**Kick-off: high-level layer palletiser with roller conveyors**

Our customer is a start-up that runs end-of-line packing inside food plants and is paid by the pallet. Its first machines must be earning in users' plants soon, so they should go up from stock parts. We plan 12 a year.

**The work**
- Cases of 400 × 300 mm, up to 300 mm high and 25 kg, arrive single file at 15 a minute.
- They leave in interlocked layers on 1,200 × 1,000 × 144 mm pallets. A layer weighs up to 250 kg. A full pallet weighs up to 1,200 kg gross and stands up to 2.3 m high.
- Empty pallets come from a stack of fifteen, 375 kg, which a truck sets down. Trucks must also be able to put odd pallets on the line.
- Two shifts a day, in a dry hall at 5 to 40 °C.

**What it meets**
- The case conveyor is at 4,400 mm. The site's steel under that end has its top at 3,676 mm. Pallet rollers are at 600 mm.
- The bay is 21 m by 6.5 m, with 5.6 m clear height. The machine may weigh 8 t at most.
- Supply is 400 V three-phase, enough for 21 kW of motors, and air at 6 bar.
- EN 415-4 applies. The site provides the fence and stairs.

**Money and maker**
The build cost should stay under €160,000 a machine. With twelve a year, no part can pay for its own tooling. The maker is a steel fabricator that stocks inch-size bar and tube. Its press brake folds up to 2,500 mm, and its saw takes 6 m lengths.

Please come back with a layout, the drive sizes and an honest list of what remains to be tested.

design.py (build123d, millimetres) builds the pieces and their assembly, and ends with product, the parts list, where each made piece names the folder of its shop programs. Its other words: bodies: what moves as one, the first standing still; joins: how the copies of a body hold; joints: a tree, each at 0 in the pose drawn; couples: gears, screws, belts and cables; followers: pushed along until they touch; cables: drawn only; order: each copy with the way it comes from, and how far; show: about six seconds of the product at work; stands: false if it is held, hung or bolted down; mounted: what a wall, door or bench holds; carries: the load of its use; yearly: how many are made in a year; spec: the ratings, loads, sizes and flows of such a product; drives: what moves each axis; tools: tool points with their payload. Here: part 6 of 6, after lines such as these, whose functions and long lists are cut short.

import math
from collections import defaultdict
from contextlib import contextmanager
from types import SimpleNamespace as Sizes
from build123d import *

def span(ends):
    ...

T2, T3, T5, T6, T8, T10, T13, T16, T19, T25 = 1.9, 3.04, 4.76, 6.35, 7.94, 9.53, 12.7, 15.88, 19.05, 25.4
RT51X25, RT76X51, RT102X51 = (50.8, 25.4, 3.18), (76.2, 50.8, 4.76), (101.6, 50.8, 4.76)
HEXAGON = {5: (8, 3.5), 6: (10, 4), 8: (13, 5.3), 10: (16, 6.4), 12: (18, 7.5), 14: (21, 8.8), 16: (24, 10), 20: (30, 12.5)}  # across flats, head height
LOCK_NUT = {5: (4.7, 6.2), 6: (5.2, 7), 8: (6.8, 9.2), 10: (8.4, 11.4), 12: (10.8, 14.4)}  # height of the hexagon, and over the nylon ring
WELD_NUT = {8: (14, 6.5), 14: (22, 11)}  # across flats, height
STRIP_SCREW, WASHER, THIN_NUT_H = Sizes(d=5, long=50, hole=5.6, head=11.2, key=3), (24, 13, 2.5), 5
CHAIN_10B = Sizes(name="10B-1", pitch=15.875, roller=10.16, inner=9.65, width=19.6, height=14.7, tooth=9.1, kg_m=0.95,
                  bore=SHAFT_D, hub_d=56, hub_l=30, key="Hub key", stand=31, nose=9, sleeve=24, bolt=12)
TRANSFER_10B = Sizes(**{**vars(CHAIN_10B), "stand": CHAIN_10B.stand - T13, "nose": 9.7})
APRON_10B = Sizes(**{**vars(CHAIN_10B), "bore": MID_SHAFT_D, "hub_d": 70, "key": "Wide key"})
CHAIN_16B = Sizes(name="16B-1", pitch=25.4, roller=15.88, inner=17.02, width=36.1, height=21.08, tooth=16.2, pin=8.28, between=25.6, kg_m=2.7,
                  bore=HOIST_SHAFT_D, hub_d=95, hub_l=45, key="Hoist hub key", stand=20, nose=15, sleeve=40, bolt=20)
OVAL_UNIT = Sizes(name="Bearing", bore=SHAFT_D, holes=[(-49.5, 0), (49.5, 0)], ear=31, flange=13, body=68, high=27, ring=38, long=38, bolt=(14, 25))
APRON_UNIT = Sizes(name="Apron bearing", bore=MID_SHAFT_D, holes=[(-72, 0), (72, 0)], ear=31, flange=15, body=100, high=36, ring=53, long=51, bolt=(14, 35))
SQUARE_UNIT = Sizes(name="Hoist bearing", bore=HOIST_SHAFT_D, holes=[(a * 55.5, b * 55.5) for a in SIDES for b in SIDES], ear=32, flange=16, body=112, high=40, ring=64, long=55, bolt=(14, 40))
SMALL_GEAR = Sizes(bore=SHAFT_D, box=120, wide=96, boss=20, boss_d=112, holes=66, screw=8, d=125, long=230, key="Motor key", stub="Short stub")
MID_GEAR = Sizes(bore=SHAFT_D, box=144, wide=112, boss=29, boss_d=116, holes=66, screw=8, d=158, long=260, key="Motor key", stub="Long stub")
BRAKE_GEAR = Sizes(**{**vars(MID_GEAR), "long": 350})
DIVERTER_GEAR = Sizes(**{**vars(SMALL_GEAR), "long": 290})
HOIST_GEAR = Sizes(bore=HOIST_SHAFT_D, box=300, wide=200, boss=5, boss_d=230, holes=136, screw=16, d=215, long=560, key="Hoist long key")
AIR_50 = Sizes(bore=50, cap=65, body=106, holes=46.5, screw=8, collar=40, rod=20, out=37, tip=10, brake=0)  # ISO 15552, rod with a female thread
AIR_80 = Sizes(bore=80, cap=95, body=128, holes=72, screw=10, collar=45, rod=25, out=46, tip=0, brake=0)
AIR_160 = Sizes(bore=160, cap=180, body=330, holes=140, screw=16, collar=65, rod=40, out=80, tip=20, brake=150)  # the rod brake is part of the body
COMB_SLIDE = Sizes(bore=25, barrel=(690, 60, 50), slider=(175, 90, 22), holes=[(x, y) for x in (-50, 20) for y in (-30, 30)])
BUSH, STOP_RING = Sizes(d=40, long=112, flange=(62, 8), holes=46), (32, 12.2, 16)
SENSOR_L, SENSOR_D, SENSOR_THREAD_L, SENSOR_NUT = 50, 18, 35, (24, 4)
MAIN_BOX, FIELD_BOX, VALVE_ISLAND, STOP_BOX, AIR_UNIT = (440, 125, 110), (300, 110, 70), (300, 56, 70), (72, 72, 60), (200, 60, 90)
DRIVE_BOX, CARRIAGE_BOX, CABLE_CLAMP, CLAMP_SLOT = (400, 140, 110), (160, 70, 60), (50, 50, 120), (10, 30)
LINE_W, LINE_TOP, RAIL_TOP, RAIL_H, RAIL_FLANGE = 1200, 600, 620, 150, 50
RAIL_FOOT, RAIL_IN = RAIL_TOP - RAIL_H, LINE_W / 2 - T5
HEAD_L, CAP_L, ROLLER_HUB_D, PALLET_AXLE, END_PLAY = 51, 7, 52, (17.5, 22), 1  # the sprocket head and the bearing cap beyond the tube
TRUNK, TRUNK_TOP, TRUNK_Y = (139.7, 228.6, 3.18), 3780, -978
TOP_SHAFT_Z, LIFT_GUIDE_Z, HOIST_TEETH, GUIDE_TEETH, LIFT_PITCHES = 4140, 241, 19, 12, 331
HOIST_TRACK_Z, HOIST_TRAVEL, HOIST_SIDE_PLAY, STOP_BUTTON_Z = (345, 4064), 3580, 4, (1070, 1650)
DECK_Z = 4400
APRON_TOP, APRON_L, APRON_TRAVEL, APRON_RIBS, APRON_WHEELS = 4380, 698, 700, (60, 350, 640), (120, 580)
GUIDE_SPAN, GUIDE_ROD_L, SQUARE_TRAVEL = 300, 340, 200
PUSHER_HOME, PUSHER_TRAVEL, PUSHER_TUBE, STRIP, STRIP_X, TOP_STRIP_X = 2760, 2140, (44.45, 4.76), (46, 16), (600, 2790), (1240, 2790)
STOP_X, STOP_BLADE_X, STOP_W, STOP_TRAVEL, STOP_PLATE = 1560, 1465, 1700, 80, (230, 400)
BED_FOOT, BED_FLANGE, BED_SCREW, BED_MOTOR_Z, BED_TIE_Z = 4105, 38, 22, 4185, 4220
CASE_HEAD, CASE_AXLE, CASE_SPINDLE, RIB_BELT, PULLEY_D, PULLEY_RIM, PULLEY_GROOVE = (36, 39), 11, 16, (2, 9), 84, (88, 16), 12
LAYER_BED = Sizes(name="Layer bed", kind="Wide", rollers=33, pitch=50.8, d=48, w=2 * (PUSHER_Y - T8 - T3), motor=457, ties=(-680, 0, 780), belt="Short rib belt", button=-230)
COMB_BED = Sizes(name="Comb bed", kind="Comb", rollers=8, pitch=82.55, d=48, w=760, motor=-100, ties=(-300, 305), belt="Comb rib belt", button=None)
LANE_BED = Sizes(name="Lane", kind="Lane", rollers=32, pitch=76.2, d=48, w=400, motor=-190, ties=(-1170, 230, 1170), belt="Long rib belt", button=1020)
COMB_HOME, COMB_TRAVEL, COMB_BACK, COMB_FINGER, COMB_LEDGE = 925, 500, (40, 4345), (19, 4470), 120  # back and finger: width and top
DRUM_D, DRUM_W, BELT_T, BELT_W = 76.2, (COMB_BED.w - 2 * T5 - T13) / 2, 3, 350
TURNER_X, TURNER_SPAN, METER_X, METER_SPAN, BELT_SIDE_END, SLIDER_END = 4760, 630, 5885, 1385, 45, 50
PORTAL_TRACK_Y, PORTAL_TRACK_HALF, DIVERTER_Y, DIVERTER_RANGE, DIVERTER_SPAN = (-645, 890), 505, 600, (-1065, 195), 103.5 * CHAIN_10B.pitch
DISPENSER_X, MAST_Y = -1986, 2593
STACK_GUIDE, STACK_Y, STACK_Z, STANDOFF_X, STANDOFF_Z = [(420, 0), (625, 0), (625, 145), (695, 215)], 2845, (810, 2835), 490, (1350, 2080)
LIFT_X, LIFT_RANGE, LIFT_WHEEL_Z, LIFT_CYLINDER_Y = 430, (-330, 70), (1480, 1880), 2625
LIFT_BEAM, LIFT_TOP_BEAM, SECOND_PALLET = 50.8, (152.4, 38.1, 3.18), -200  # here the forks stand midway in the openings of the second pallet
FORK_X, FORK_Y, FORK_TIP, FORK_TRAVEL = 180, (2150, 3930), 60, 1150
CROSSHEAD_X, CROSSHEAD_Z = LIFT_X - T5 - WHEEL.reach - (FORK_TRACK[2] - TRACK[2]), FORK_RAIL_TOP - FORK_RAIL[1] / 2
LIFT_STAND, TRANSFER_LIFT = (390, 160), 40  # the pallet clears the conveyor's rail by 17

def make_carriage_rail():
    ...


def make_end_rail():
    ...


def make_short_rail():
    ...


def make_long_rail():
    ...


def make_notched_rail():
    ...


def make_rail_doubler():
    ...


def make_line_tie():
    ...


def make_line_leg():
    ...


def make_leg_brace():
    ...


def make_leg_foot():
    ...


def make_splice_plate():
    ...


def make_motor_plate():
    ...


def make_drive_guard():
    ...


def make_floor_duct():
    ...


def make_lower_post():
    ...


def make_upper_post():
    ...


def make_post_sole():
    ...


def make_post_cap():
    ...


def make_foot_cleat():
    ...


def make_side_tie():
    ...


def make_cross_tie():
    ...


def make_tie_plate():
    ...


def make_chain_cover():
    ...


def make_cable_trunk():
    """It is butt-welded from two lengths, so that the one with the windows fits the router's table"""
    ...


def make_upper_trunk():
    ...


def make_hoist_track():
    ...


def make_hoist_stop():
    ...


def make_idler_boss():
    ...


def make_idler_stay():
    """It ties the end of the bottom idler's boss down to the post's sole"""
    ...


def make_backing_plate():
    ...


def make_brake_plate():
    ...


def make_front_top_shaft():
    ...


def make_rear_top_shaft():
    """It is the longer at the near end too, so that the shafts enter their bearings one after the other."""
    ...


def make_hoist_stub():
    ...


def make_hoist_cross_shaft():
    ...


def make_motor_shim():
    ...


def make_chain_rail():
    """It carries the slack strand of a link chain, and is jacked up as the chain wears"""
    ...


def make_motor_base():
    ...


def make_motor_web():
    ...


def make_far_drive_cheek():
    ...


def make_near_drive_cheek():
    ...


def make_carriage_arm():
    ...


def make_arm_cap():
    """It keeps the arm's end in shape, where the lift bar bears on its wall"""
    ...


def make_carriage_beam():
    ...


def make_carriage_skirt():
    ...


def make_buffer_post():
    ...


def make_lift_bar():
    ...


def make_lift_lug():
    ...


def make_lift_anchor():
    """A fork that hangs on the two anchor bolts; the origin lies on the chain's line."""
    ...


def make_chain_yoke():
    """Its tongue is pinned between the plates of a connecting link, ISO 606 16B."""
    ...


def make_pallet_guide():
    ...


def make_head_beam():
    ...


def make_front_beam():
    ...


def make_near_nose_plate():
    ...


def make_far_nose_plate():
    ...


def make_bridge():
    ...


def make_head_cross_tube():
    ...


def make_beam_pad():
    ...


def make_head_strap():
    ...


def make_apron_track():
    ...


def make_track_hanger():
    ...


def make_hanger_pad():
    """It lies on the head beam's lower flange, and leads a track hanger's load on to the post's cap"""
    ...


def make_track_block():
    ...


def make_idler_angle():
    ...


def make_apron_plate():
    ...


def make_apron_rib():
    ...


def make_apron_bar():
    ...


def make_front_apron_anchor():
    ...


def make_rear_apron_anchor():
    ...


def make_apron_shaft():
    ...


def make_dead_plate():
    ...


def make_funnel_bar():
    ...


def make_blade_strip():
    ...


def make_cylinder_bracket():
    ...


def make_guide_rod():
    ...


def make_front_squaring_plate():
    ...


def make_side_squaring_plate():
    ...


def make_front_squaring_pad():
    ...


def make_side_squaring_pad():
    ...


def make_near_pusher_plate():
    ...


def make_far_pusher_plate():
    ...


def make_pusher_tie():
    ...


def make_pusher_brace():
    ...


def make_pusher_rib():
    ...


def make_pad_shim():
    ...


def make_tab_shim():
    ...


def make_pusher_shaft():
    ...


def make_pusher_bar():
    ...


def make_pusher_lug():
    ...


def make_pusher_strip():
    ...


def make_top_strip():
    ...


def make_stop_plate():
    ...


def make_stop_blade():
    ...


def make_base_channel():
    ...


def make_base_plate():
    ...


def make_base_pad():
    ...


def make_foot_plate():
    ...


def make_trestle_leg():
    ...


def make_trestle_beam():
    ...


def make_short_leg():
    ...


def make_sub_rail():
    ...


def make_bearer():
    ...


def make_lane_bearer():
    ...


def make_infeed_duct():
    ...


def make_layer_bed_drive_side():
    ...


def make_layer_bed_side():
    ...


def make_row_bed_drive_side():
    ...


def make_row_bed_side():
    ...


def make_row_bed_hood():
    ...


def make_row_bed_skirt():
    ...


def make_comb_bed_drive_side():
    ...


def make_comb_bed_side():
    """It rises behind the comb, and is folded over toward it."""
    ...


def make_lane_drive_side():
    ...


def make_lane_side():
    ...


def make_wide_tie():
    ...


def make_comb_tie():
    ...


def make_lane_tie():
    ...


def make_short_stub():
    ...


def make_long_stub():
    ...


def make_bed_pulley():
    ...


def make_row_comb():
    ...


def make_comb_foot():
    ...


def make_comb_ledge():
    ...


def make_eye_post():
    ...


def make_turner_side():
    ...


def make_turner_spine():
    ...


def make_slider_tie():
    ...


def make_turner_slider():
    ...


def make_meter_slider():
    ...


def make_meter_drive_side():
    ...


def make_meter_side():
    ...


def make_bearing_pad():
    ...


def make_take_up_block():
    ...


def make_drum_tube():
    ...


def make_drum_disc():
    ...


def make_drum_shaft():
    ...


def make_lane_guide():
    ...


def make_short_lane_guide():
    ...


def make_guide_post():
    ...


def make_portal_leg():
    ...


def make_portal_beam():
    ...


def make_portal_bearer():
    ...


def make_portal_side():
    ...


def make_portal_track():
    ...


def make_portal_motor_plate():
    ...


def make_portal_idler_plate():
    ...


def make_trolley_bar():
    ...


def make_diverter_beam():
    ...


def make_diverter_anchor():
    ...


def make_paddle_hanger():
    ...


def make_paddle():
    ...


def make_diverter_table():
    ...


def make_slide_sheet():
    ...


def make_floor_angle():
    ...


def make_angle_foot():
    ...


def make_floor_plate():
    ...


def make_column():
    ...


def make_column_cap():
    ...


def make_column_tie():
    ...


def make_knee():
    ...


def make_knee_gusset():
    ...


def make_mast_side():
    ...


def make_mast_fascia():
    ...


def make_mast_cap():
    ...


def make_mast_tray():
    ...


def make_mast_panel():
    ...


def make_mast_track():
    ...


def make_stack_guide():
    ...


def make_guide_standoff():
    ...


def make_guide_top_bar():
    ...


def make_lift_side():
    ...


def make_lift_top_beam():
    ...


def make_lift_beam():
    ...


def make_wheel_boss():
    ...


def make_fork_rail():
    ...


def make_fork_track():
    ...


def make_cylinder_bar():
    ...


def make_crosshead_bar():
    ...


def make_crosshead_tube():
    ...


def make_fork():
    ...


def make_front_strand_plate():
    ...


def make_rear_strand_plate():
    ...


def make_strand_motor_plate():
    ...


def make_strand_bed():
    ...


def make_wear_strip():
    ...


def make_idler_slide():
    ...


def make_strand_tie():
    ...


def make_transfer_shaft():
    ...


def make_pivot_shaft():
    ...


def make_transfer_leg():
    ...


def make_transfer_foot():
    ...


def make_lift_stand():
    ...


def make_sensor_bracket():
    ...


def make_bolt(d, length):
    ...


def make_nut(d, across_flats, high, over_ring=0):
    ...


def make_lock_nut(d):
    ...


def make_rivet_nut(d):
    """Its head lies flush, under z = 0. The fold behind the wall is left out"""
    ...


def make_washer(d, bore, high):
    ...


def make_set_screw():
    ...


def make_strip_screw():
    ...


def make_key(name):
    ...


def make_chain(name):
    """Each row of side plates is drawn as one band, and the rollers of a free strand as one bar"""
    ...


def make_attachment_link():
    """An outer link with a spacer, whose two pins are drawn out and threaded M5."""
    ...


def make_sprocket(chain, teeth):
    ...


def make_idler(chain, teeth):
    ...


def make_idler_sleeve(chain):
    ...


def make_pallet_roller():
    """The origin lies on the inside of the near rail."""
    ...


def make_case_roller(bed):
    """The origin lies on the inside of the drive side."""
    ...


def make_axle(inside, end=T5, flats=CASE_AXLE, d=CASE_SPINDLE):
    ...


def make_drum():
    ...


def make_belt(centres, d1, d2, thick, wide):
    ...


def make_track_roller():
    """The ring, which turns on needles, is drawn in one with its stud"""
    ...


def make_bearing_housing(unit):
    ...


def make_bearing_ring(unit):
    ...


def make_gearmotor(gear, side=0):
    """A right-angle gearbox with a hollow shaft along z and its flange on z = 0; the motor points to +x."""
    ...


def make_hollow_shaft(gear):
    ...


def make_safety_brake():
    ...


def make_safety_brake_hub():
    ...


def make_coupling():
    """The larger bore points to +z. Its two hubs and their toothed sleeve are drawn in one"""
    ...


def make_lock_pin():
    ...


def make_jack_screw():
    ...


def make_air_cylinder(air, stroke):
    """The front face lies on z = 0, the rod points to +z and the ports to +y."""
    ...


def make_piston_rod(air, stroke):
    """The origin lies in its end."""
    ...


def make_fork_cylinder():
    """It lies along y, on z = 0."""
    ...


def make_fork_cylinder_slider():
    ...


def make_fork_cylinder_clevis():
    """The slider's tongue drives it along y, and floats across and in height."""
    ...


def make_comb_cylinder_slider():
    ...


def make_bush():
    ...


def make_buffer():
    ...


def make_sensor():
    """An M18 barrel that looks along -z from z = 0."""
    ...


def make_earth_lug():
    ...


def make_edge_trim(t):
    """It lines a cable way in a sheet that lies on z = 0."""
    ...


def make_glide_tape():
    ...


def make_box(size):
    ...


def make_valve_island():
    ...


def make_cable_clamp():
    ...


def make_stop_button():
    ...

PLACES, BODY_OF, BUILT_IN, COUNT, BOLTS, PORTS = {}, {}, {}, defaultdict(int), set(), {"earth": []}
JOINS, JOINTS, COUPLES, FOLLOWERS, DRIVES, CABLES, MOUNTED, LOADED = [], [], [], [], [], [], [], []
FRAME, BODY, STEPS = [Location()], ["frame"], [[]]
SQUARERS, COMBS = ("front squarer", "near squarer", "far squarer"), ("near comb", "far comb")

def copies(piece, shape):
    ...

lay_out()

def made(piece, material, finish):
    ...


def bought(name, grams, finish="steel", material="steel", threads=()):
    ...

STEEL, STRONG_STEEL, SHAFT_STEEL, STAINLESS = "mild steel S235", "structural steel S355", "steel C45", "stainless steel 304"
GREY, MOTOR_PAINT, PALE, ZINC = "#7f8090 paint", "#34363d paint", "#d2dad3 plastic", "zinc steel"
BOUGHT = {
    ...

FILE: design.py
    "Field box": bought("field distribution box IP65 with fused, keyed hybrid motor sockets (400 V, 24 V, bus) and M12 inputs 24 V", 2200, GREY),
    "Drive box": bought("field box IP65 with four inverters 400 V 0.18 kW, fused, keyed hybrid motor sockets and M12 inputs 24 V", 5200, GREY),
    "Carriage box": bought("junction box IP65 with a keyed motor socket 400 V 16 A and two M12 inputs 24 V", 900, GREY),
    "Cable clamp": bought("wedge clamp for flat travelling cable 9 x 28, on a stand-off", 300, "black plastic", "PA6-GF30"),
    "Valve island": bought("valve island 24 V 12 W, three 5/2 solenoid valves and one 5/3 with closed centre, with exhaust throttles, 6 bar", 2000, MOTOR_PAINT, "aluminium"),
    "Air service unit": bought("air filter and regulator with 24 V dump valve, G1/2", 1400, MOTOR_PAINT, "aluminium"),
    "Stop button": bought("emergency stop station, two break contacts, 24 V", 250, "grey plastic", "PC"),
}
MADE = {
    (STEEL, GREY): ["Carriage rail", "End rail", "Short rail", "Long rail", "Notched rail", "Rail doubler", "Line tie", "Line leg", "Leg brace", "Leg foot", "Splice plate",
        "Motor plate", "Drive guard", "Floor duct", "Lower post", "Upper post", "Post sole", "Post cap", "Side tie", "Cross tie", "Tie plate", "Chain cover",
        "Cable trunk", "Upper trunk", "Hoist track", "Hoist stop", "Idler boss", "Idler stay", "Motor base", "Motor web", "Far drive cheek", "Near drive cheek", "Carriage arm",
        "Arm cap", "Carriage beam", "Carriage skirt", "Buffer post", "Lift bar", "Lift lug", "Lift anchor", "Pallet guide", "Head beam", "Front beam", "Near nose plate", "Far nose plate",
        "Bridge", "Head cross tube", "Beam pad", "Apron track", "Track hanger", "Hanger pad", "Track block", "Idler angle", "Dead plate", "Funnel bar", "Cylinder bracket",
        "Front squaring plate", "Side squaring plate", "Near pusher plate", "Far pusher plate", "Pusher tie", "Pusher brace", "Pusher rib",
        "Stop plate", "Base channel", "Base plate", "Base pad", "Foot plate", "Trestle leg", "Trestle beam", "Short leg", "Sub rail", "Bearer", "Lane bearer",
        "Infeed duct", "Layer bed drive side", "Layer bed side", "Row bed drive side", "Row bed side", "Row bed hood", "Row bed skirt", "Comb bed drive side", "Comb bed side", "Comb ledge",
        "Lane drive side", "Lane side", "Wide tie", "Turner side", "Turner spine", "Slider tie", "Turner slider", "Meter slider", "Meter drive side",
        "Meter side", "Bearing pad", "Take-up block", "Portal leg", "Portal beam", "Portal bearer", "Portal side", "Portal track", "Portal motor plate",
        "Portal idler plate", "Trolley bar", "Diverter beam", "Diverter anchor", "Paddle hanger", "Paddle", "Floor angle", "Angle foot", "Floor plate",
        "Column", "Column cap", "Column tie", "Knee", "Knee gusset", "Mast side", "Mast cap", "Mast tray", "Mast panel", "Mast fascia", "Mast track", "Stack guide",
        "Guide standoff", "Guide top bar", "Lift side", "Lift top beam", "Lift beam", "Wheel boss", "Fork rail", "Fork track", "Cylinder bar", "Crosshead bar",
        "Crosshead tube", "Fork", "Front strand plate", "Rear strand plate", "Strand motor plate", "Strand bed", "Strand tie", "Pivot shaft",
        "Transfer leg", "Transfer foot", "Lift stand"],
    (STEEL, ZINC): ["Foot cleat", "Backing plate", "Brake plate", "Motor shim", "Chain yoke", "Head strap", "Comb tie", "Lane tie", "Idler slide", "Sensor bracket", "Eye post", "Pad shim", "Tab shim"],
    (STEEL, MOTOR_PAINT): ["Pusher lug", "Stop blade", "Drum tube", "Drum disc", "Drum shaft"],
    (STRONG_STEEL, MOTOR_PAINT): ["Pusher bar"],
    (SHAFT_STEEL, "chrome"): ["Guide rod"],
    (SHAFT_STEEL, GREY): ["Transfer shaft"],
    (STAINLESS, "#85858b steel"): ["Apron plate"],
    (STAINLESS, "stainless steel"): ["Apron rib", "Apron bar", "Front apron anchor", "Rear apron anchor", "Lane guide", "Short lane guide",
        "Guide post", "Diverter table"],
    ("HDPE", "#1f4030 plastic"): ["Blade strip", "Chain rail", "Pusher strip", "Top strip", "Wear strip"],
    ("HDPE", "grey plastic"): ["Front squaring pad", "Side squaring pad"],
    (SHAFT_STEEL, "bright steel"): ["Short stub", "Long stub", "Front top shaft", "Rear top shaft", "Hoist stub", "Hoist cross shaft", "Apron shaft", "Pusher shaft"],
    ("aluminium 6061-T6", "aluminium"): ["Bed pulley"],
    (STEEL, "#c8c020 paint"): ["Row comb", "Comb foot"],
    (STAINLESS, PALE): ["Slide sheet"],
}

if __name__ == "__main__":
    assembly = Compound(children=[
        *copies("Carriage rail", make_carriage_rail()),  # Carriage rail
        *copies("End rail", make_end_rail()),  # End rail
        *copies("Short rail", make_short_rail()),  # Short rail
        *copies("Long rail", make_long_rail()),  # Long rail
        *copies("Notched rail", make_notched_rail()),  # Notched rail
        *copies("Rail doubler", make_rail_doubler()),  # Rail doubler
        *copies("Line tie", make_line_tie()),  # Line tie
        *copies("Line leg", make_line_leg()),  # Line leg
        *copies("Leg brace", make_leg_brace()),  # Leg brace
        *copies("Leg foot", make_leg_foot()),  # Leg foot
        *copies("Splice plate", make_splice_plate()),  # Splice plate
        *copies("Motor plate", make_motor_plate()),  # Motor plate
        *copies("Drive guard", make_drive_guard()),  # Drive guard
        *copies("Floor duct", make_floor_duct()),  # Floor duct
        *copies("Lower post", make_lower_post()),  # Lower post
        *copies("Upper post", make_upper_post()),  # Upper post
        *copies("Post sole", make_post_sole()),  # Post sole
        *copies("Post cap", make_post_cap()),  # Post cap
        *copies("Foot cleat", make_foot_cleat()),  # Foot cleat
        *copies("Side tie", make_side_tie()),  # Side tie
        *copies("Cross tie", make_cross_tie()),  # Cross tie
        *copies("Tie plate", make_tie_plate()),  # Tie plate
        *copies("Chain cover", make_chain_cover()),  # Chain cover
        *copies("Cable trunk", make_cable_trunk()),  # Cable trunk
        *copies("Upper trunk", make_upper_trunk()),  # Upper trunk
        *copies("Hoist track", make_hoist_track()),  # Hoist track
        *copies("Hoist stop", make_hoist_stop()),  # Hoist stop
        *copies("Idler boss", make_idler_boss()),  # Idler boss
        *copies("Idler stay", make_idler_stay()),  # Idler stay
        *copies("Backing plate", make_backing_plate()),  # Backing plate
        *copies("Brake plate", make_brake_plate()),  # Brake plate
        *copies("Front top shaft", make_front_top_shaft()),  # Front top shaft
        *copies("Rear top shaft", make_rear_top_shaft()),  # Rear top shaft
        *copies("Hoist stub", make_hoist_stub()),  # Hoist stub
        *copies("Hoist cross shaft", make_hoist_cross_shaft()),  # Hoist cross shaft
        *copies("Motor shim", make_motor_shim()),  # Motor shim
        *copies("Chain rail", make_chain_rail()),  # Chain rail
        *copies("Motor base", make_motor_base()),  # Motor base
        *copies("Motor web", make_motor_web()),  # Motor web
        *copies("Far drive cheek", make_far_drive_cheek()),  # Far drive cheek
        *copies("Near drive cheek", make_near_drive_cheek()),  # Near drive cheek
        *copies("Carriage arm", make_carriage_arm()),  # Carriage arm
        *copies("Arm cap", make_arm_cap()),  # Arm cap
        *copies("Carriage beam", make_carriage_beam()),  # Carriage beam
        *copies("Carriage skirt", make_carriage_skirt()),  # Carriage skirt
        *copies("Buffer post", make_buffer_post()),  # Buffer post
        *copies("Lift bar", make_lift_bar()),  # Lift bar
        *copies("Lift lug", make_lift_lug()),  # Lift lug
        *copies("Lift anchor", make_lift_anchor()),  # Lift anchor
        *copies("Chain yoke", make_chain_yoke()),  # Chain yoke
        *copies("Pallet guide", make_pallet_guide()),  # Pallet guide
        *copies("Head beam", make_head_beam()),  # Head beam
        *copies("Front beam", make_front_beam()),  # Front beam
        *copies("Near nose plate", make_near_nose_plate()),  # Near nose plate
        *copies("Far nose plate", make_far_nose_plate()),  # Far nose plate
        *copies("Bridge", make_bridge()),  # Bridge
        *copies("Head cross tube", make_head_cross_tube()),  # Head cross tube
        *copies("Beam pad", make_beam_pad()),  # Beam pad
        *copies("Head strap", make_head_strap()),  # Head strap
        *copies("Apron track", make_apron_track()),  # Apron track
        *copies("Track hanger", make_track_hanger()),  # Track hanger
        *copies("Hanger pad", make_hanger_pad()),  # Hanger pad
        *copies("Track block", make_track_block()),  # Track block
        *copies("Idler angle", make_idler_angle()),  # Idler angle
        *copies("Apron plate", make_apron_plate()),  # Apron plate
        *copies("Apron rib", make_apron_rib()),  # Apron rib
        *copies("Apron bar", make_apron_bar()),  # Apron bar
        *copies("Front apron anchor", make_front_apron_anchor()),  # Front apron anchor
        *copies("Rear apron anchor", make_rear_apron_anchor()),  # Rear apron anchor
        *copies("Apron shaft", make_apron_shaft()),  # Apron shaft
        *copies("Dead plate", make_dead_plate()),  # Dead plate
        *copies("Funnel bar", make_funnel_bar()),  # Funnel bar
        *copies("Blade strip", make_blade_strip()),  # Blade strip
        *copies("Cylinder bracket", make_cylinder_bracket()),  # Cylinder bracket
        *copies("Guide rod", make_guide_rod()),  # Guide rod
        *copies("Front squaring plate", make_front_squaring_plate()),  # Front squaring plate
        *copies("Side squaring plate", make_side_squaring_plate()),  # Side squaring plate
        *copies("Front squaring pad", make_front_squaring_pad()),  # Front squaring pad
        *copies("Side squaring pad", make_side_squaring_pad()),  # Side squaring pad
        *copies("Near pusher plate", make_near_pusher_plate()),  # Near pusher plate
        *copies("Far pusher plate", make_far_pusher_plate()),  # Far pusher plate
        *copies("Pusher tie", make_pusher_tie()),  # Pusher tie
        *copies("Pusher brace", make_pusher_brace()),  # Pusher brace
        *copies("Pusher rib", make_pusher_rib()),  # Pusher rib
        *copies("Pad shim", make_pad_shim()),  # Pad shim
        *copies("Tab shim", make_tab_shim()),  # Tab shim
        *copies("Pusher shaft", make_pusher_shaft()),  # Pusher shaft
        *copies("Pusher bar", make_pusher_bar()),  # Pusher bar
        *copies("Pusher lug", make_pusher_lug()),  # Pusher lug
        *copies("Pusher strip", make_pusher_strip()),  # Pusher strip
        *copies("Top strip", make_top_strip()),  # Top strip
        *copies("Stop plate", make_stop_plate()),  # Stop plate
        *copies("Stop blade", make_stop_blade()),  # Stop blade
        *copies("Base channel", make_base_channel()),  # Base channel
        *copies("Base plate", make_base_plate()),  # Base plate
        *copies("Base pad", make_base_pad()),  # Base pad
        *copies("Foot plate", make_foot_plate()),  # Foot plate
        *copies("Trestle leg", make_trestle_leg()),  # Trestle leg
        *copies("Trestle beam", make_trestle_beam()),  # Trestle beam
        *copies("Short leg", make_short_leg()),  # Short leg
        *copies("Sub rail", make_sub_rail()),  # Sub rail
        *copies("Bearer", make_bearer()),  # Bearer
        *copies("Lane bearer", make_lane_bearer()),  # Lane bearer
        *copies("Infeed duct", make_infeed_duct()),  # Infeed duct
        *copies("Layer bed drive side", make_layer_bed_drive_side()),  # Layer bed drive side
        *copies("Layer bed side", make_layer_bed_side()),  # Layer bed side
        *copies("Row bed drive side", make_row_bed_drive_side()),  # Row bed drive side
        *copies("Row bed side", make_row_bed_side()),  # Row bed side
        *copies("Row bed hood", make_row_bed_hood()),  # Row bed hood
        *copies("Row bed skirt", make_row_bed_skirt()),  # Row bed skirt
        *copies("Comb bed drive side", make_comb_bed_drive_side()),  # Comb bed drive side
        *copies("Comb bed side", make_comb_bed_side()),  # Comb bed side
        *copies("Lane drive side", make_lane_drive_side()),  # Lane drive side
        *copies("Lane side", make_lane_side()),  # Lane side
        *copies("Wide tie", make_wide_tie()),  # Wide tie
        *copies("Comb tie", make_comb_tie()),  # Comb tie
        *copies("Lane tie", make_lane_tie()),  # Lane tie
        *copies("Short stub", make_short_stub()),  # Short stub
        *copies("Long stub", make_long_stub()),  # Long stub
        *copies("Bed pulley", make_bed_pulley()),  # Bed pulley
        *copies("Row comb", make_row_comb()),  # Row comb
        *copies("Comb foot", make_comb_foot()),  # Comb foot
        *copies("Comb ledge", make_comb_ledge()),  # Comb ledge
        *copies("Eye post", make_eye_post()),  # Eye post
        *copies("Turner side", make_turner_side()),  # Turner side
        *copies("Turner spine", make_turner_spine()),  # Turner spine
        *copies("Slider tie", make_slider_tie()),  # Slider tie
        *copies("Turner slider", make_turner_slider()),  # Turner slider
        *copies("Meter slider", make_meter_slider()),  # Meter slider
        *copies("Meter drive side", make_meter_drive_side()),  # Meter drive side
        *copies("Meter side", make_meter_side()),  # Meter side
        *copies("Bearing pad", make_bearing_pad()),  # Bearing pad
        *copies("Take-up block", make_take_up_block()),  # Take-up block
        *copies("Drum tube", make_drum_tube()),  # Drum tube
        *copies("Drum disc", make_drum_disc()),  # Drum disc
        *copies("Drum shaft", make_drum_shaft()),  # Drum shaft
        *copies("Lane guide", make_lane_guide()),  # Lane guide
        *copies("Short lane guide", make_short_lane_guide()),  # Short lane guide
        *copies("Guide post", make_guide_post()),  # Guide post
        *copies("Portal leg", make_portal_leg()),  # Portal leg
        *copies("Portal beam", make_portal_beam()),  # Portal beam
        *copies("Portal bearer", make_portal_bearer()),  # Portal bearer
        *copies("Portal side", make_portal_side()),  # Portal side
        *copies("Portal track", make_portal_track()),  # Portal track
        *copies("Portal motor plate", make_portal_motor_plate()),  # Portal motor plate
        *copies("Portal idler plate", make_portal_idler_plate()),  # Portal idler plate
        *copies("Trolley bar", make_trolley_bar()),  # Trolley bar
        *copies("Diverter beam", make_diverter_beam()),  # Diverter beam
        *copies("Diverter anchor", make_diverter_anchor()),  # Diverter anchor
        *copies("Paddle hanger", make_paddle_hanger()),  # Paddle hanger
        *copies("Paddle", make_paddle()),  # Paddle
        *copies("Diverter table", make_diverter_table()),  # Diverter table
        *copies("Slide sheet", make_slide_sheet()),  # Slide sheet
        *copies("Floor angle", make_floor_angle()),  # Floor angle
        *copies("Angle foot", make_angle_foot()),  # Angle foot
        *copies("Floor plate", make_floor_plate()),  # Floor plate
        *copies("Column", make_column()),  # Column
        *copies("Column cap", make_column_cap()),  # Column cap
        *copies("Column tie", make_column_tie()),  # Column tie
        *copies("Knee", make_knee()),  # Knee
        *copies("Knee gusset", make_knee_gusset()),  # Knee gusset
        *copies("Mast side", make_mast_side()),  # Mast side
        *copies("Mast fascia", make_mast_fascia()),  # Mast fascia
        *copies("Mast cap", make_mast_cap()),  # Mast cap
        *copies("Mast tray", make_mast_tray()),  # Mast tray
        *copies("Mast panel", make_mast_panel()),  # Mast panel
        *copies("Mast track", make_mast_track()),  # Mast track
        *copies("Stack guide", make_stack_guide()),  # Stack guide
        *copies("Guide standoff", make_guide_standoff()),  # Guide standoff
        *copies("Guide top bar", make_guide_top_bar()),  # Guide top bar
        *copies("Lift side", make_lift_side()),  # Lift side
        *copies("Lift top beam", make_lift_top_beam()),  # Lift top beam
        *copies("Lift beam", make_lift_beam()),  # Lift beam
        *copies("Wheel boss", make_wheel_boss()),  # Wheel boss
        *copies("Fork rail", make_fork_rail()),  # Fork rail
        *copies("Fork track", make_fork_track()),  # Fork track
        *copies("Cylinder bar", make_cylinder_bar()),  # Cylinder bar
        *copies("Crosshead bar", make_crosshead_bar()),  # Crosshead bar
        *copies("Crosshead tube", make_crosshead_tube()),  # Crosshead tube
        *copies("Fork", make_fork()),  # Fork
        *copies("Front strand plate", make_front_strand_plate()),  # Front strand plate
        *copies("Rear strand plate", make_rear_strand_plate()),  # Rear strand plate
        *copies("Strand motor plate", make_strand_motor_plate()),  # Strand motor plate
        *copies("Strand bed", make_strand_bed()),  # Strand bed
        *copies("Wear strip", make_wear_strip()),  # Wear strip
        *copies("Idler slide", make_idler_slide()),  # Idler slide
        *copies("Strand tie", make_strand_tie()),  # Strand tie
        *copies("Transfer shaft", make_transfer_shaft()),  # Transfer shaft
        *copies("Pivot shaft", make_pivot_shaft()),  # Pivot shaft
        *copies("Transfer leg", make_transfer_leg()),  # Transfer leg
        *copies("Transfer foot", make_transfer_foot()),  # Transfer foot
        *copies("Lift stand", make_lift_stand()),  # Lift stand
        *copies("Sensor bracket", make_sensor_bracket()),  # Sensor bracket
        *copies("Roller chain", make_chain("Roller chain")),  # Roller chain
        *copies("Line drive chain", make_chain("Line drive chain")),  # Line drive chain
        *copies("Lift chain", make_chain("Lift chain")),  # Lift chain
        *copies("Link chain", make_chain("Link chain")),  # Link chain
        *copies("Hoist drive chain", make_chain("Hoist drive chain")),  # Hoist drive chain
        *copies("Apron chain", make_chain("Apron chain")),  # Apron chain
        *copies("Apron drive chain", make_chain("Apron drive chain")),  # Apron drive chain
        *copies("Pusher chain", make_chain("Pusher chain")),  # Pusher chain
        *copies("Diverter chain", make_chain("Diverter chain")),  # Diverter chain
        *copies("Transfer chain", make_chain("Transfer chain")),  # Transfer chain
        *copies("Attachment link", make_attachment_link()),  # Attachment link
        *copies("Hub key", make_key("Hub key")),  # Hub key
        *copies("Motor key", make_key("Motor key")),  # Motor key
        *copies("Wide key", make_key("Wide key")),  # Wide key
        *copies("Hoist hub key", make_key("Hoist hub key")),  # Hoist hub key
        *copies("Hoist long key", make_key("Hoist long key")),  # Hoist long key
        *copies("Nut M8", make_nut(8, HEXAGON[8][0], LOCK_NUT[8][0])),  # Nut M8
        *copies("Nut M12", make_nut(12, HEXAGON[12][0], LOCK_NUT[12][0])),  # Nut M12
        *copies("Thin nut M10", make_nut(10, HEXAGON[10][0], THIN_NUT_H)),  # Thin nut M10
        *copies("Strip screw", make_strip_screw()),  # Strip screw
        *copies("Jack screw", make_jack_screw()),  # Jack screw
        *copies("Lock nut M5", make_lock_nut(5)),  # Lock nut M5
        *copies("Lock nut M6", make_lock_nut(6)),  # Lock nut M6
        *copies("Lock nut M8", make_lock_nut(8)),  # Lock nut M8
        *copies("Lock nut M10", make_lock_nut(10)),  # Lock nut M10
        *copies("Lock nut M12", make_lock_nut(12)),  # Lock nut M12
        *copies("Weld nut M8", make_nut(8, *WELD_NUT[8])),  # Weld nut M8
        *copies("Weld nut M14", make_nut(14, *WELD_NUT[14])),  # Weld nut M14
        *copies("Rivet nut M6", make_rivet_nut(6)),  # Rivet nut M6
        *copies("Rivet nut M8", make_rivet_nut(8)),  # Rivet nut M8
        *copies("Washer M12", make_washer(*WASHER)),  # Washer M12
        *copies("Set screw", make_set_screw()),  # Set screw
        *copies("Sprocket 15", make_sprocket(CHAIN_10B, 15)),  # Sprocket 15
        *copies("Sprocket 19", make_sprocket(CHAIN_10B, 19)),  # Sprocket 19
        *copies("Apron sprocket", make_sprocket(APRON_10B, 19)),  # Apron sprocket
        *copies("Hoist sprocket", make_sprocket(CHAIN_16B, HOIST_TEETH)),  # Hoist sprocket
        *copies("Idler 15", make_idler(CHAIN_10B, 15)),  # Idler 15
        *copies("Idler 15 sleeve", make_idler_sleeve(CHAIN_10B)),  # Idler 15 sleeve
        *copies("Idler 16", make_idler(CHAIN_10B, 16)),  # Idler 16
        *copies("Idler 16 sleeve", make_idler_sleeve(CHAIN_10B)),  # Idler 16 sleeve
        *copies("Idler 19", make_idler(CHAIN_10B, 19)),  # Idler 19
        *copies("Idler 19 sleeve", make_idler_sleeve(CHAIN_10B)),  # Idler 19 sleeve
        *copies("Lift idler", make_idler(CHAIN_16B, HOIST_TEETH)),  # Lift idler
        *copies("Lift idler sleeve", make_idler_sleeve(CHAIN_16B)),  # Lift idler sleeve
        *copies("Lift guide", make_idler(CHAIN_16B, GUIDE_TEETH)),  # Lift guide
        *copies("Lift guide sleeve", make_idler_sleeve(CHAIN_16B)),  # Lift guide sleeve
        *copies("Transfer idler", make_idler(TRANSFER_10B, 15)),  # Transfer idler
        *copies("Transfer idler sleeve", make_idler_sleeve(TRANSFER_10B)),  # Transfer idler sleeve
        *copies("Pallet roller", make_pallet_roller()),  # Pallet roller
        *copies("Pallet roller axle", make_axle(2 * RAIL_IN, T5 + 3, *PALLET_AXLE)),  # Pallet roller axle
        *copies("Wide roller", make_case_roller(LAYER_BED)),  # Wide roller
        *copies("Wide roller axle", make_axle(LAYER_BED.w - 2 * T5)),  # Wide roller axle
        *copies("Comb roller", make_case_roller(COMB_BED)),  # Comb roller
        *copies("Comb roller axle", make_axle(COMB_BED.w - 2 * T5)),  # Comb roller axle
        *copies("Lane roller", make_case_roller(LANE_BED)),  # Lane roller
        *copies("Lane roller axle", make_axle(LANE_BED.w - 2 * T5)),  # Lane roller axle
        *copies("Drum motor", make_drum()),  # Drum motor
        *copies("Drum motor axle", make_axle(DRUM_W)),  # Drum motor axle
        *copies("Turner drum", make_drum()),  # Turner drum
        *copies("Turner drum axle", make_axle(DRUM_W)),  # Turner drum axle
        *copies("Tail drum", make_drum()),  # Tail drum
        *copies("Tail drum axle", make_axle(DRUM_W, T5 + 20)),  # Tail drum axle
        *copies("Short rib belt", make_belt(LAYER_BED.pitch, CASE_HEAD[0], CASE_HEAD[0], *RIB_BELT)),  # Short rib belt
        *copies("Long rib belt", make_belt(LANE_BED.pitch, CASE_HEAD[0], CASE_HEAD[0], *RIB_BELT)),  # Long rib belt
        *copies("Comb rib belt", make_belt(COMB_BED.pitch, CASE_HEAD[0], CASE_HEAD[0], *RIB_BELT)),  # Comb rib belt
        *copies("Bed drive belt", make_belt(DECK_Z - LANE_BED.d / 2 - BED_MOTOR_Z, PULLEY_D, CASE_HEAD[0], *RIB_BELT)),  # Bed drive belt
        *copies("Metering belt", make_belt(METER_SPAN, DRUM_D, DRUM_D, BELT_T, BELT_W)),  # Metering belt
        *copies("Turning belt", make_belt(TURNER_SPAN, DRUM_D, DRUM_D, BELT_T, BELT_W)),  # Turning belt
        *copies("Track roller", make_track_roller()),  # Track roller
        *copies("Bearing housing", make_bearing_housing(OVAL_UNIT)),  # Bearing housing
        *copies("Bearing ring", make_bearing_ring(OVAL_UNIT)),  # Bearing ring
        *copies("Apron bearing housing", make_bearing_housing(APRON_UNIT)),  # Apron bearing housing
        *copies("Apron bearing ring", make_bearing_ring(APRON_UNIT)),  # Apron bearing ring
        *copies("Hoist bearing housing", make_bearing_housing(SQUARE_UNIT)),  # Hoist bearing housing
        *copies("Hoist bearing ring", make_bearing_ring(SQUARE_UNIT)),  # Hoist bearing ring
        *copies("Bed gearmotor", make_gearmotor(SMALL_GEAR)),  # Bed gearmotor
        *copies("Bed gearmotor shaft", make_hollow_shaft(SMALL_GEAR)),  # Bed gearmotor shaft
        *copies("Line gearmotor", make_gearmotor(MID_GEAR)),  # Line gearmotor
        *copies("Line gearmotor shaft", make_hollow_shaft(MID_GEAR)),  # Line gearmotor shaft
        *copies("Diverter gearmotor", make_gearmotor(DIVERTER_GEAR, -1)),  # Diverter gearmotor
        *copies("Diverter gearmotor shaft", make_hollow_shaft(DIVERTER_GEAR)),  # Diverter gearmotor shaft
        *copies("Carriage gearmotor", make_gearmotor(BRAKE_GEAR)),  # Carriage gearmotor
        *copies("Carriage gearmotor shaft", make_hollow_shaft(BRAKE_GEAR)),  # Carriage gearmotor shaft
        *copies("Brake gearmotor", make_gearmotor(BRAKE_GEAR)),  # Brake gearmotor
        *copies("Brake gearmotor shaft", make_hollow_shaft(BRAKE_GEAR)),  # Brake gearmotor shaft
        *copies("Near hoist gearmotor", make_gearmotor(HOIST_GEAR, 1)),  # Near hoist gearmotor
        *copies("Near hoist gearmotor shaft", make_hollow_shaft(HOIST_GEAR)),  # Near hoist gearmotor shaft
        *copies("Far hoist gearmotor", make_gearmotor(HOIST_GEAR, -1)),  # Far hoist gearmotor
        *copies("Far hoist gearmotor shaft", make_hollow_shaft(HOIST_GEAR)),  # Far hoist gearmotor shaft

        *copies("Safety brake", make_safety_brake()),  # Safety brake
        *copies("Safety brake hub", make_safety_brake_hub()),  # Safety brake hub
        *copies("Coupling", make_coupling()),  # Coupling
        *copies("Lock pin", make_lock_pin()),  # Lock pin
        *copies("Long cylinder", make_air_cylinder(AIR_50, SQUARE_TRAVEL)),  # Long cylinder
        *copies("Long cylinder rod", make_piston_rod(AIR_50, SQUARE_TRAVEL)),  # Long cylinder rod
        *copies("Comb cylinder", make_box(COMB_SLIDE.barrel)),  # Comb cylinder
        *copies("Comb cylinder slider", make_comb_cylinder_slider()),  # Comb cylinder slider
        *copies("Short cylinder", make_air_cylinder(AIR_50, STOP_TRAVEL)),  # Short cylinder
        *copies("Short cylinder rod", make_piston_rod(AIR_50, STOP_TRAVEL)),  # Short cylinder rod
        *copies("Transfer cylinder", make_air_cylinder(AIR_80, TRANSFER_LIFT)),  # Transfer cylinder
        *copies("Transfer cylinder rod", make_piston_rod(AIR_80, TRANSFER_LIFT)),  # Transfer cylinder rod
        *copies("Lift cylinder", make_air_cylinder(AIR_160, span(LIFT_RANGE))),  # Lift cylinder
        *copies("Lift cylinder rod", make_piston_rod(AIR_160, span(LIFT_RANGE))),  # Lift cylinder rod
        *copies("Fork cylinder", make_fork_cylinder()),  # Fork cylinder
        *copies("Fork cylinder slider", make_fork_cylinder_slider()),  # Fork cylinder slider
        *copies("Fork cylinder clevis", make_fork_cylinder_clevis()),  # Fork cylinder clevis
        *copies("Bush", make_bush()),  # Bush
        *copies("Buffer", make_buffer()),  # Buffer
        *copies("Stop ring", make_washer(*STOP_RING)),  # Stop ring
        *copies("Proximity switch", make_sensor()),  # Proximity switch
        *copies("Photo eye", make_sensor()),  # Photo eye
        *copies("Sensor nut", make_nut(SENSOR_D, *SENSOR_NUT)),  # Sensor nut
        *copies("Earth lug", make_earth_lug()),  # Earth lug
        *copies("Beam edge trim", make_edge_trim(T5)),  # Beam edge trim
        *copies("Panel edge trim", make_edge_trim(T3)),  # Panel edge trim
        *copies("Trunk edge trim", make_edge_trim(TRUNK[2])),  # Trunk edge trim
        *copies("Glide tape", make_glide_tape()),  # Glide tape
        *copies("Connector box", make_box(MAIN_BOX)),  # Connector box
        *copies("Field box", make_box(FIELD_BOX)),  # Field box
        *copies("Drive box", make_box(DRIVE_BOX)),  # Drive box
        *copies("Carriage box", make_box(CARRIAGE_BOX)),  # Carriage box
        *copies("Cable clamp", make_cable_clamp()),  # Cable clamp
        *copies("Air service unit", make_box(AIR_UNIT)),  # Air service unit
        *copies("Valve island", make_valve_island()),  # Valve island
        *copies("Stop button", make_stop_button()),  # Stop button
        *copies("Bolt M5x12", make_bolt(5, 12)),  # Bolt M5x12
        *copies("Bolt M5x16", make_bolt(5, 16)),  # Bolt M5x16
        *copies("Bolt M6x16", make_bolt(6, 16)),  # Bolt M6x16
        *copies("Bolt M6x20", make_bolt(6, 20)),  # Bolt M6x20
        *copies("Bolt M6x25", make_bolt(6, 25)),  # Bolt M6x25
        *copies("Bolt M8x16", make_bolt(8, 16)),  # Bolt M8x16
        *copies("Bolt M8x20", make_bolt(8, 20)),  # Bolt M8x20
        *copies("Bolt M8x25", make_bolt(8, 25)),  # Bolt M8x25
        *copies("Bolt M8x30", make_bolt(8, 30)),  # Bolt M8x30
        *copies("Bolt M8x65", make_bolt(8, 65)),  # Bolt M8x65
        *copies("Bolt M8x70", make_bolt(8, 70)),  # Bolt M8x70
        *copies("Bolt M10x20", make_bolt(10, 20)),  # Bolt M10x20
        *copies("Bolt M10x25", make_bolt(10, 25)),  # Bolt M10x25
        *copies("Bolt M10x30", make_bolt(10, 30)),  # Bolt M10x30
        *copies("Bolt M10x140", make_bolt(10, 140)),  # Bolt M10x140
        *copies("Bolt M12x20", make_bolt(12, 20)),  # Bolt M12x20
        *copies("Bolt M12x30", make_bolt(12, 30)),  # Bolt M12x30
        *copies("Bolt M12x35", make_bolt(12, 35)),  # Bolt M12x35
        *copies("Bolt M12x40", make_bolt(12, 40)),  # Bolt M12x40
        *copies("Bolt M12x65", make_bolt(12, 65)),  # Bolt M12x65
        *copies("Bolt M12x70", make_bolt(12, 70)),  # Bolt M12x70
        *copies("Bolt M14x25", make_bolt(14, 25)),  # Bolt M14x25
        *copies("Bolt M14x35", make_bolt(14, 35)),  # Bolt M14x35
        *copies("Bolt M14x40", make_bolt(14, 40)),  # Bolt M14x40
        *copies("Bolt M16x35", make_bolt(16, 35)),  # Bolt M16x35
        *copies("Bolt M20x65", make_bolt(20, 65)),  # Bolt M20x65
        *copies("Bolt M20x80", make_bolt(20, 80)),  # Bolt M20x80
    ])

FEEDING = {**{f"{belt} {n}": turn for belt, turn in (("lane", 540), ("turning belt", 1200)) for n in (1, 2, 3, 4)},
           **{f"{bed} {n}": 720 for bed in ("metering belt", "comb bed") for n in (1, 2)}, "row bed 1": 720, "layer bed 1": 720}

product = {
    "name": "High-level layer palletiser with roller conveyors",
    "yearly": 12,
    "pieces": {**{piece: made(piece, material, finish) for (material, finish), pieces in MADE.items() for piece in pieces}, **BOUGHT},
    "bodies": {body: [name for name in BODY_OF if BODY_OF[name] == body] for body in ["frame", *[joint["moves"] for joint in JOINTS]]},
    "joins": JOINS,
    "joints": JOINTS,  # a chain-driven slide's range runs on to its stop; its working travel ends 8 short of it
    "couples": COUPLES,
    "followers": FOLLOWERS,
    "drives": DRIVES,
    "tools": [{"on": "Carriage beam-1", "at": [0, 0, LINE_TOP], "payload_kg": 1200},
              {"on": "Apron plate-1", "at": [-300, 0, APRON_TOP], "payload_kg": 125},
              {"on": "Apron plate-2", "at": [300, 0, APRON_TOP], "payload_kg": 125},
              {"on": "Fork-1", "at": [DISPENSER_X, STACK_Y + 500, CROSSHEAD_Z - RT102X51[1] / 2], "payload_kg": 375}],
    # Supply, from the cabinet (isolator, 63 A fuses, PLC, the hoist's inverters, safety relay and contactors) to the connector box at the foot of the trunk:
    #   400 V three-phase, 52 A in all, each branch fused; a hybrid cable has four power cores, 24 V and the bus
    #     hoist, 2 x 3.7 kW, 8 A each, 14 A peak: a 16 mm cable each (4 x 2.5 mm2, brake pair, thermal protector, encoder) up the trunk
    #     every other gearmotor has its inverter in its terminal box, which reads its thermal protector and encoder and feeds its brake (0.2 A); 9 mm hybrid cables, 4 x 1.5 mm2:
    #       apron and pusher, 1.5 kW, 3.5 A, 6.3 A peak: from the field box in the head
    #       six floor conveyors, 0.75 kW, 1.9 A: in the floor ducts; the transfer, the same, from the dispenser's field box
    #       the carriage's conveyor, the same, and its two eyes: by the travelling cable and the carriage box
    #       four lanes, four beds, two metering belts and the diverter, 0.37 kW, 1.1 A: from the three boxes on the infeed
    #     four drum motors, 0.4 A: each from its inverter in the drive box
    #     feeds to the head (7 A), the infeed (14 A) and the dispenser (2 A): 16 mm hybrid cables, 4 x 4 mm2, with the two channels of the stop circuit
    #   earth: a core to each motor, which bonds its conveyor; 10 mm2 from a box to a lug on tower, head, infeed and dispenser
    #   24 V from the cabinet's power supply, 20 A, each branch fused
    #     safety brake, 5.4 A: its own cable from a safety output
    #     three valve islands and the dump valve, 0.5 A each; reed switches: inputs of their island
    #     seven stop buttons (two on the tower, pusher, layer bed, two on the lanes, dispenser), two channels each, and the hoist's two final limits: to the safety relay,
    #       which opens the 400 V contactors, drops the brakes and vents the air
    #     the site's fence, with its gate switches and light curtains, goes into the same circuit
    #   air, 6 bar: service unit, valve islands, two hoses to each cylinder, and one that frees the dispenser's rod brake; the 5/3 valve stops its lift between the ends
    "cables": CABLES,
    "order": STEPS[0],
    "show": [
        {"move": {"hoist": HOIST_TRAVEL, "dispenser lift": LIFT_RANGE[0], "diverter": DIVERTER_RANGE[1]}, "seconds": 1.4},
        {"move": {"pusher": -PUSHER_TRAVEL, "forks": -FORK_TRAVEL, "diverter": DIVERTER_RANGE[0]}, "seconds": 1.1},
        {"move": {"stop blade": STOP_TRAVEL, **dict.fromkeys(SQUARERS, SQUARE_TRAVEL), **dict.fromkeys(COMBS, -COMB_TRAVEL), "dispenser lift": SECOND_PALLET}, "seconds": 0.7},
        {"move": {**FEEDING, "front apron": APRON_TRAVEL, **dict.fromkeys(COMBS, 0), "diverter": DIVERTER_RANGE[1], "forks": 0}, "seconds": 1},
        {"move": {"hoist": 0, **dict.fromkeys(SQUARERS, 0), "dispenser lift": 0}, "seconds": 1.4},
        {"move": {"front apron": 0, "hoist conveyor 1": -720, **{f"pallet conveyor {n}": -720 for n in range(1, 7)}}, "seconds": 0.8},
        {"move": {"transfer lift": TRANSFER_LIFT, "transfer chains 1": 720}, "seconds": 0.6}],
    "carries": [*[{"on": rollers, "newtons": 11800} for rollers in LOADED],
                {"on": ["Apron plate-1", "Apron plate-2"], "newtons": 2450},
                {"on": ["Fork-1", "Fork-2"], "newtons": 3700}],
    "stands": False,
    "mounted": MOUNTED,  # anchored to the floor; the pads under the infeed are bolted to the site's steel
    "spec": {"grams": 6500000, "volts": 400, "watts": 21000},
}
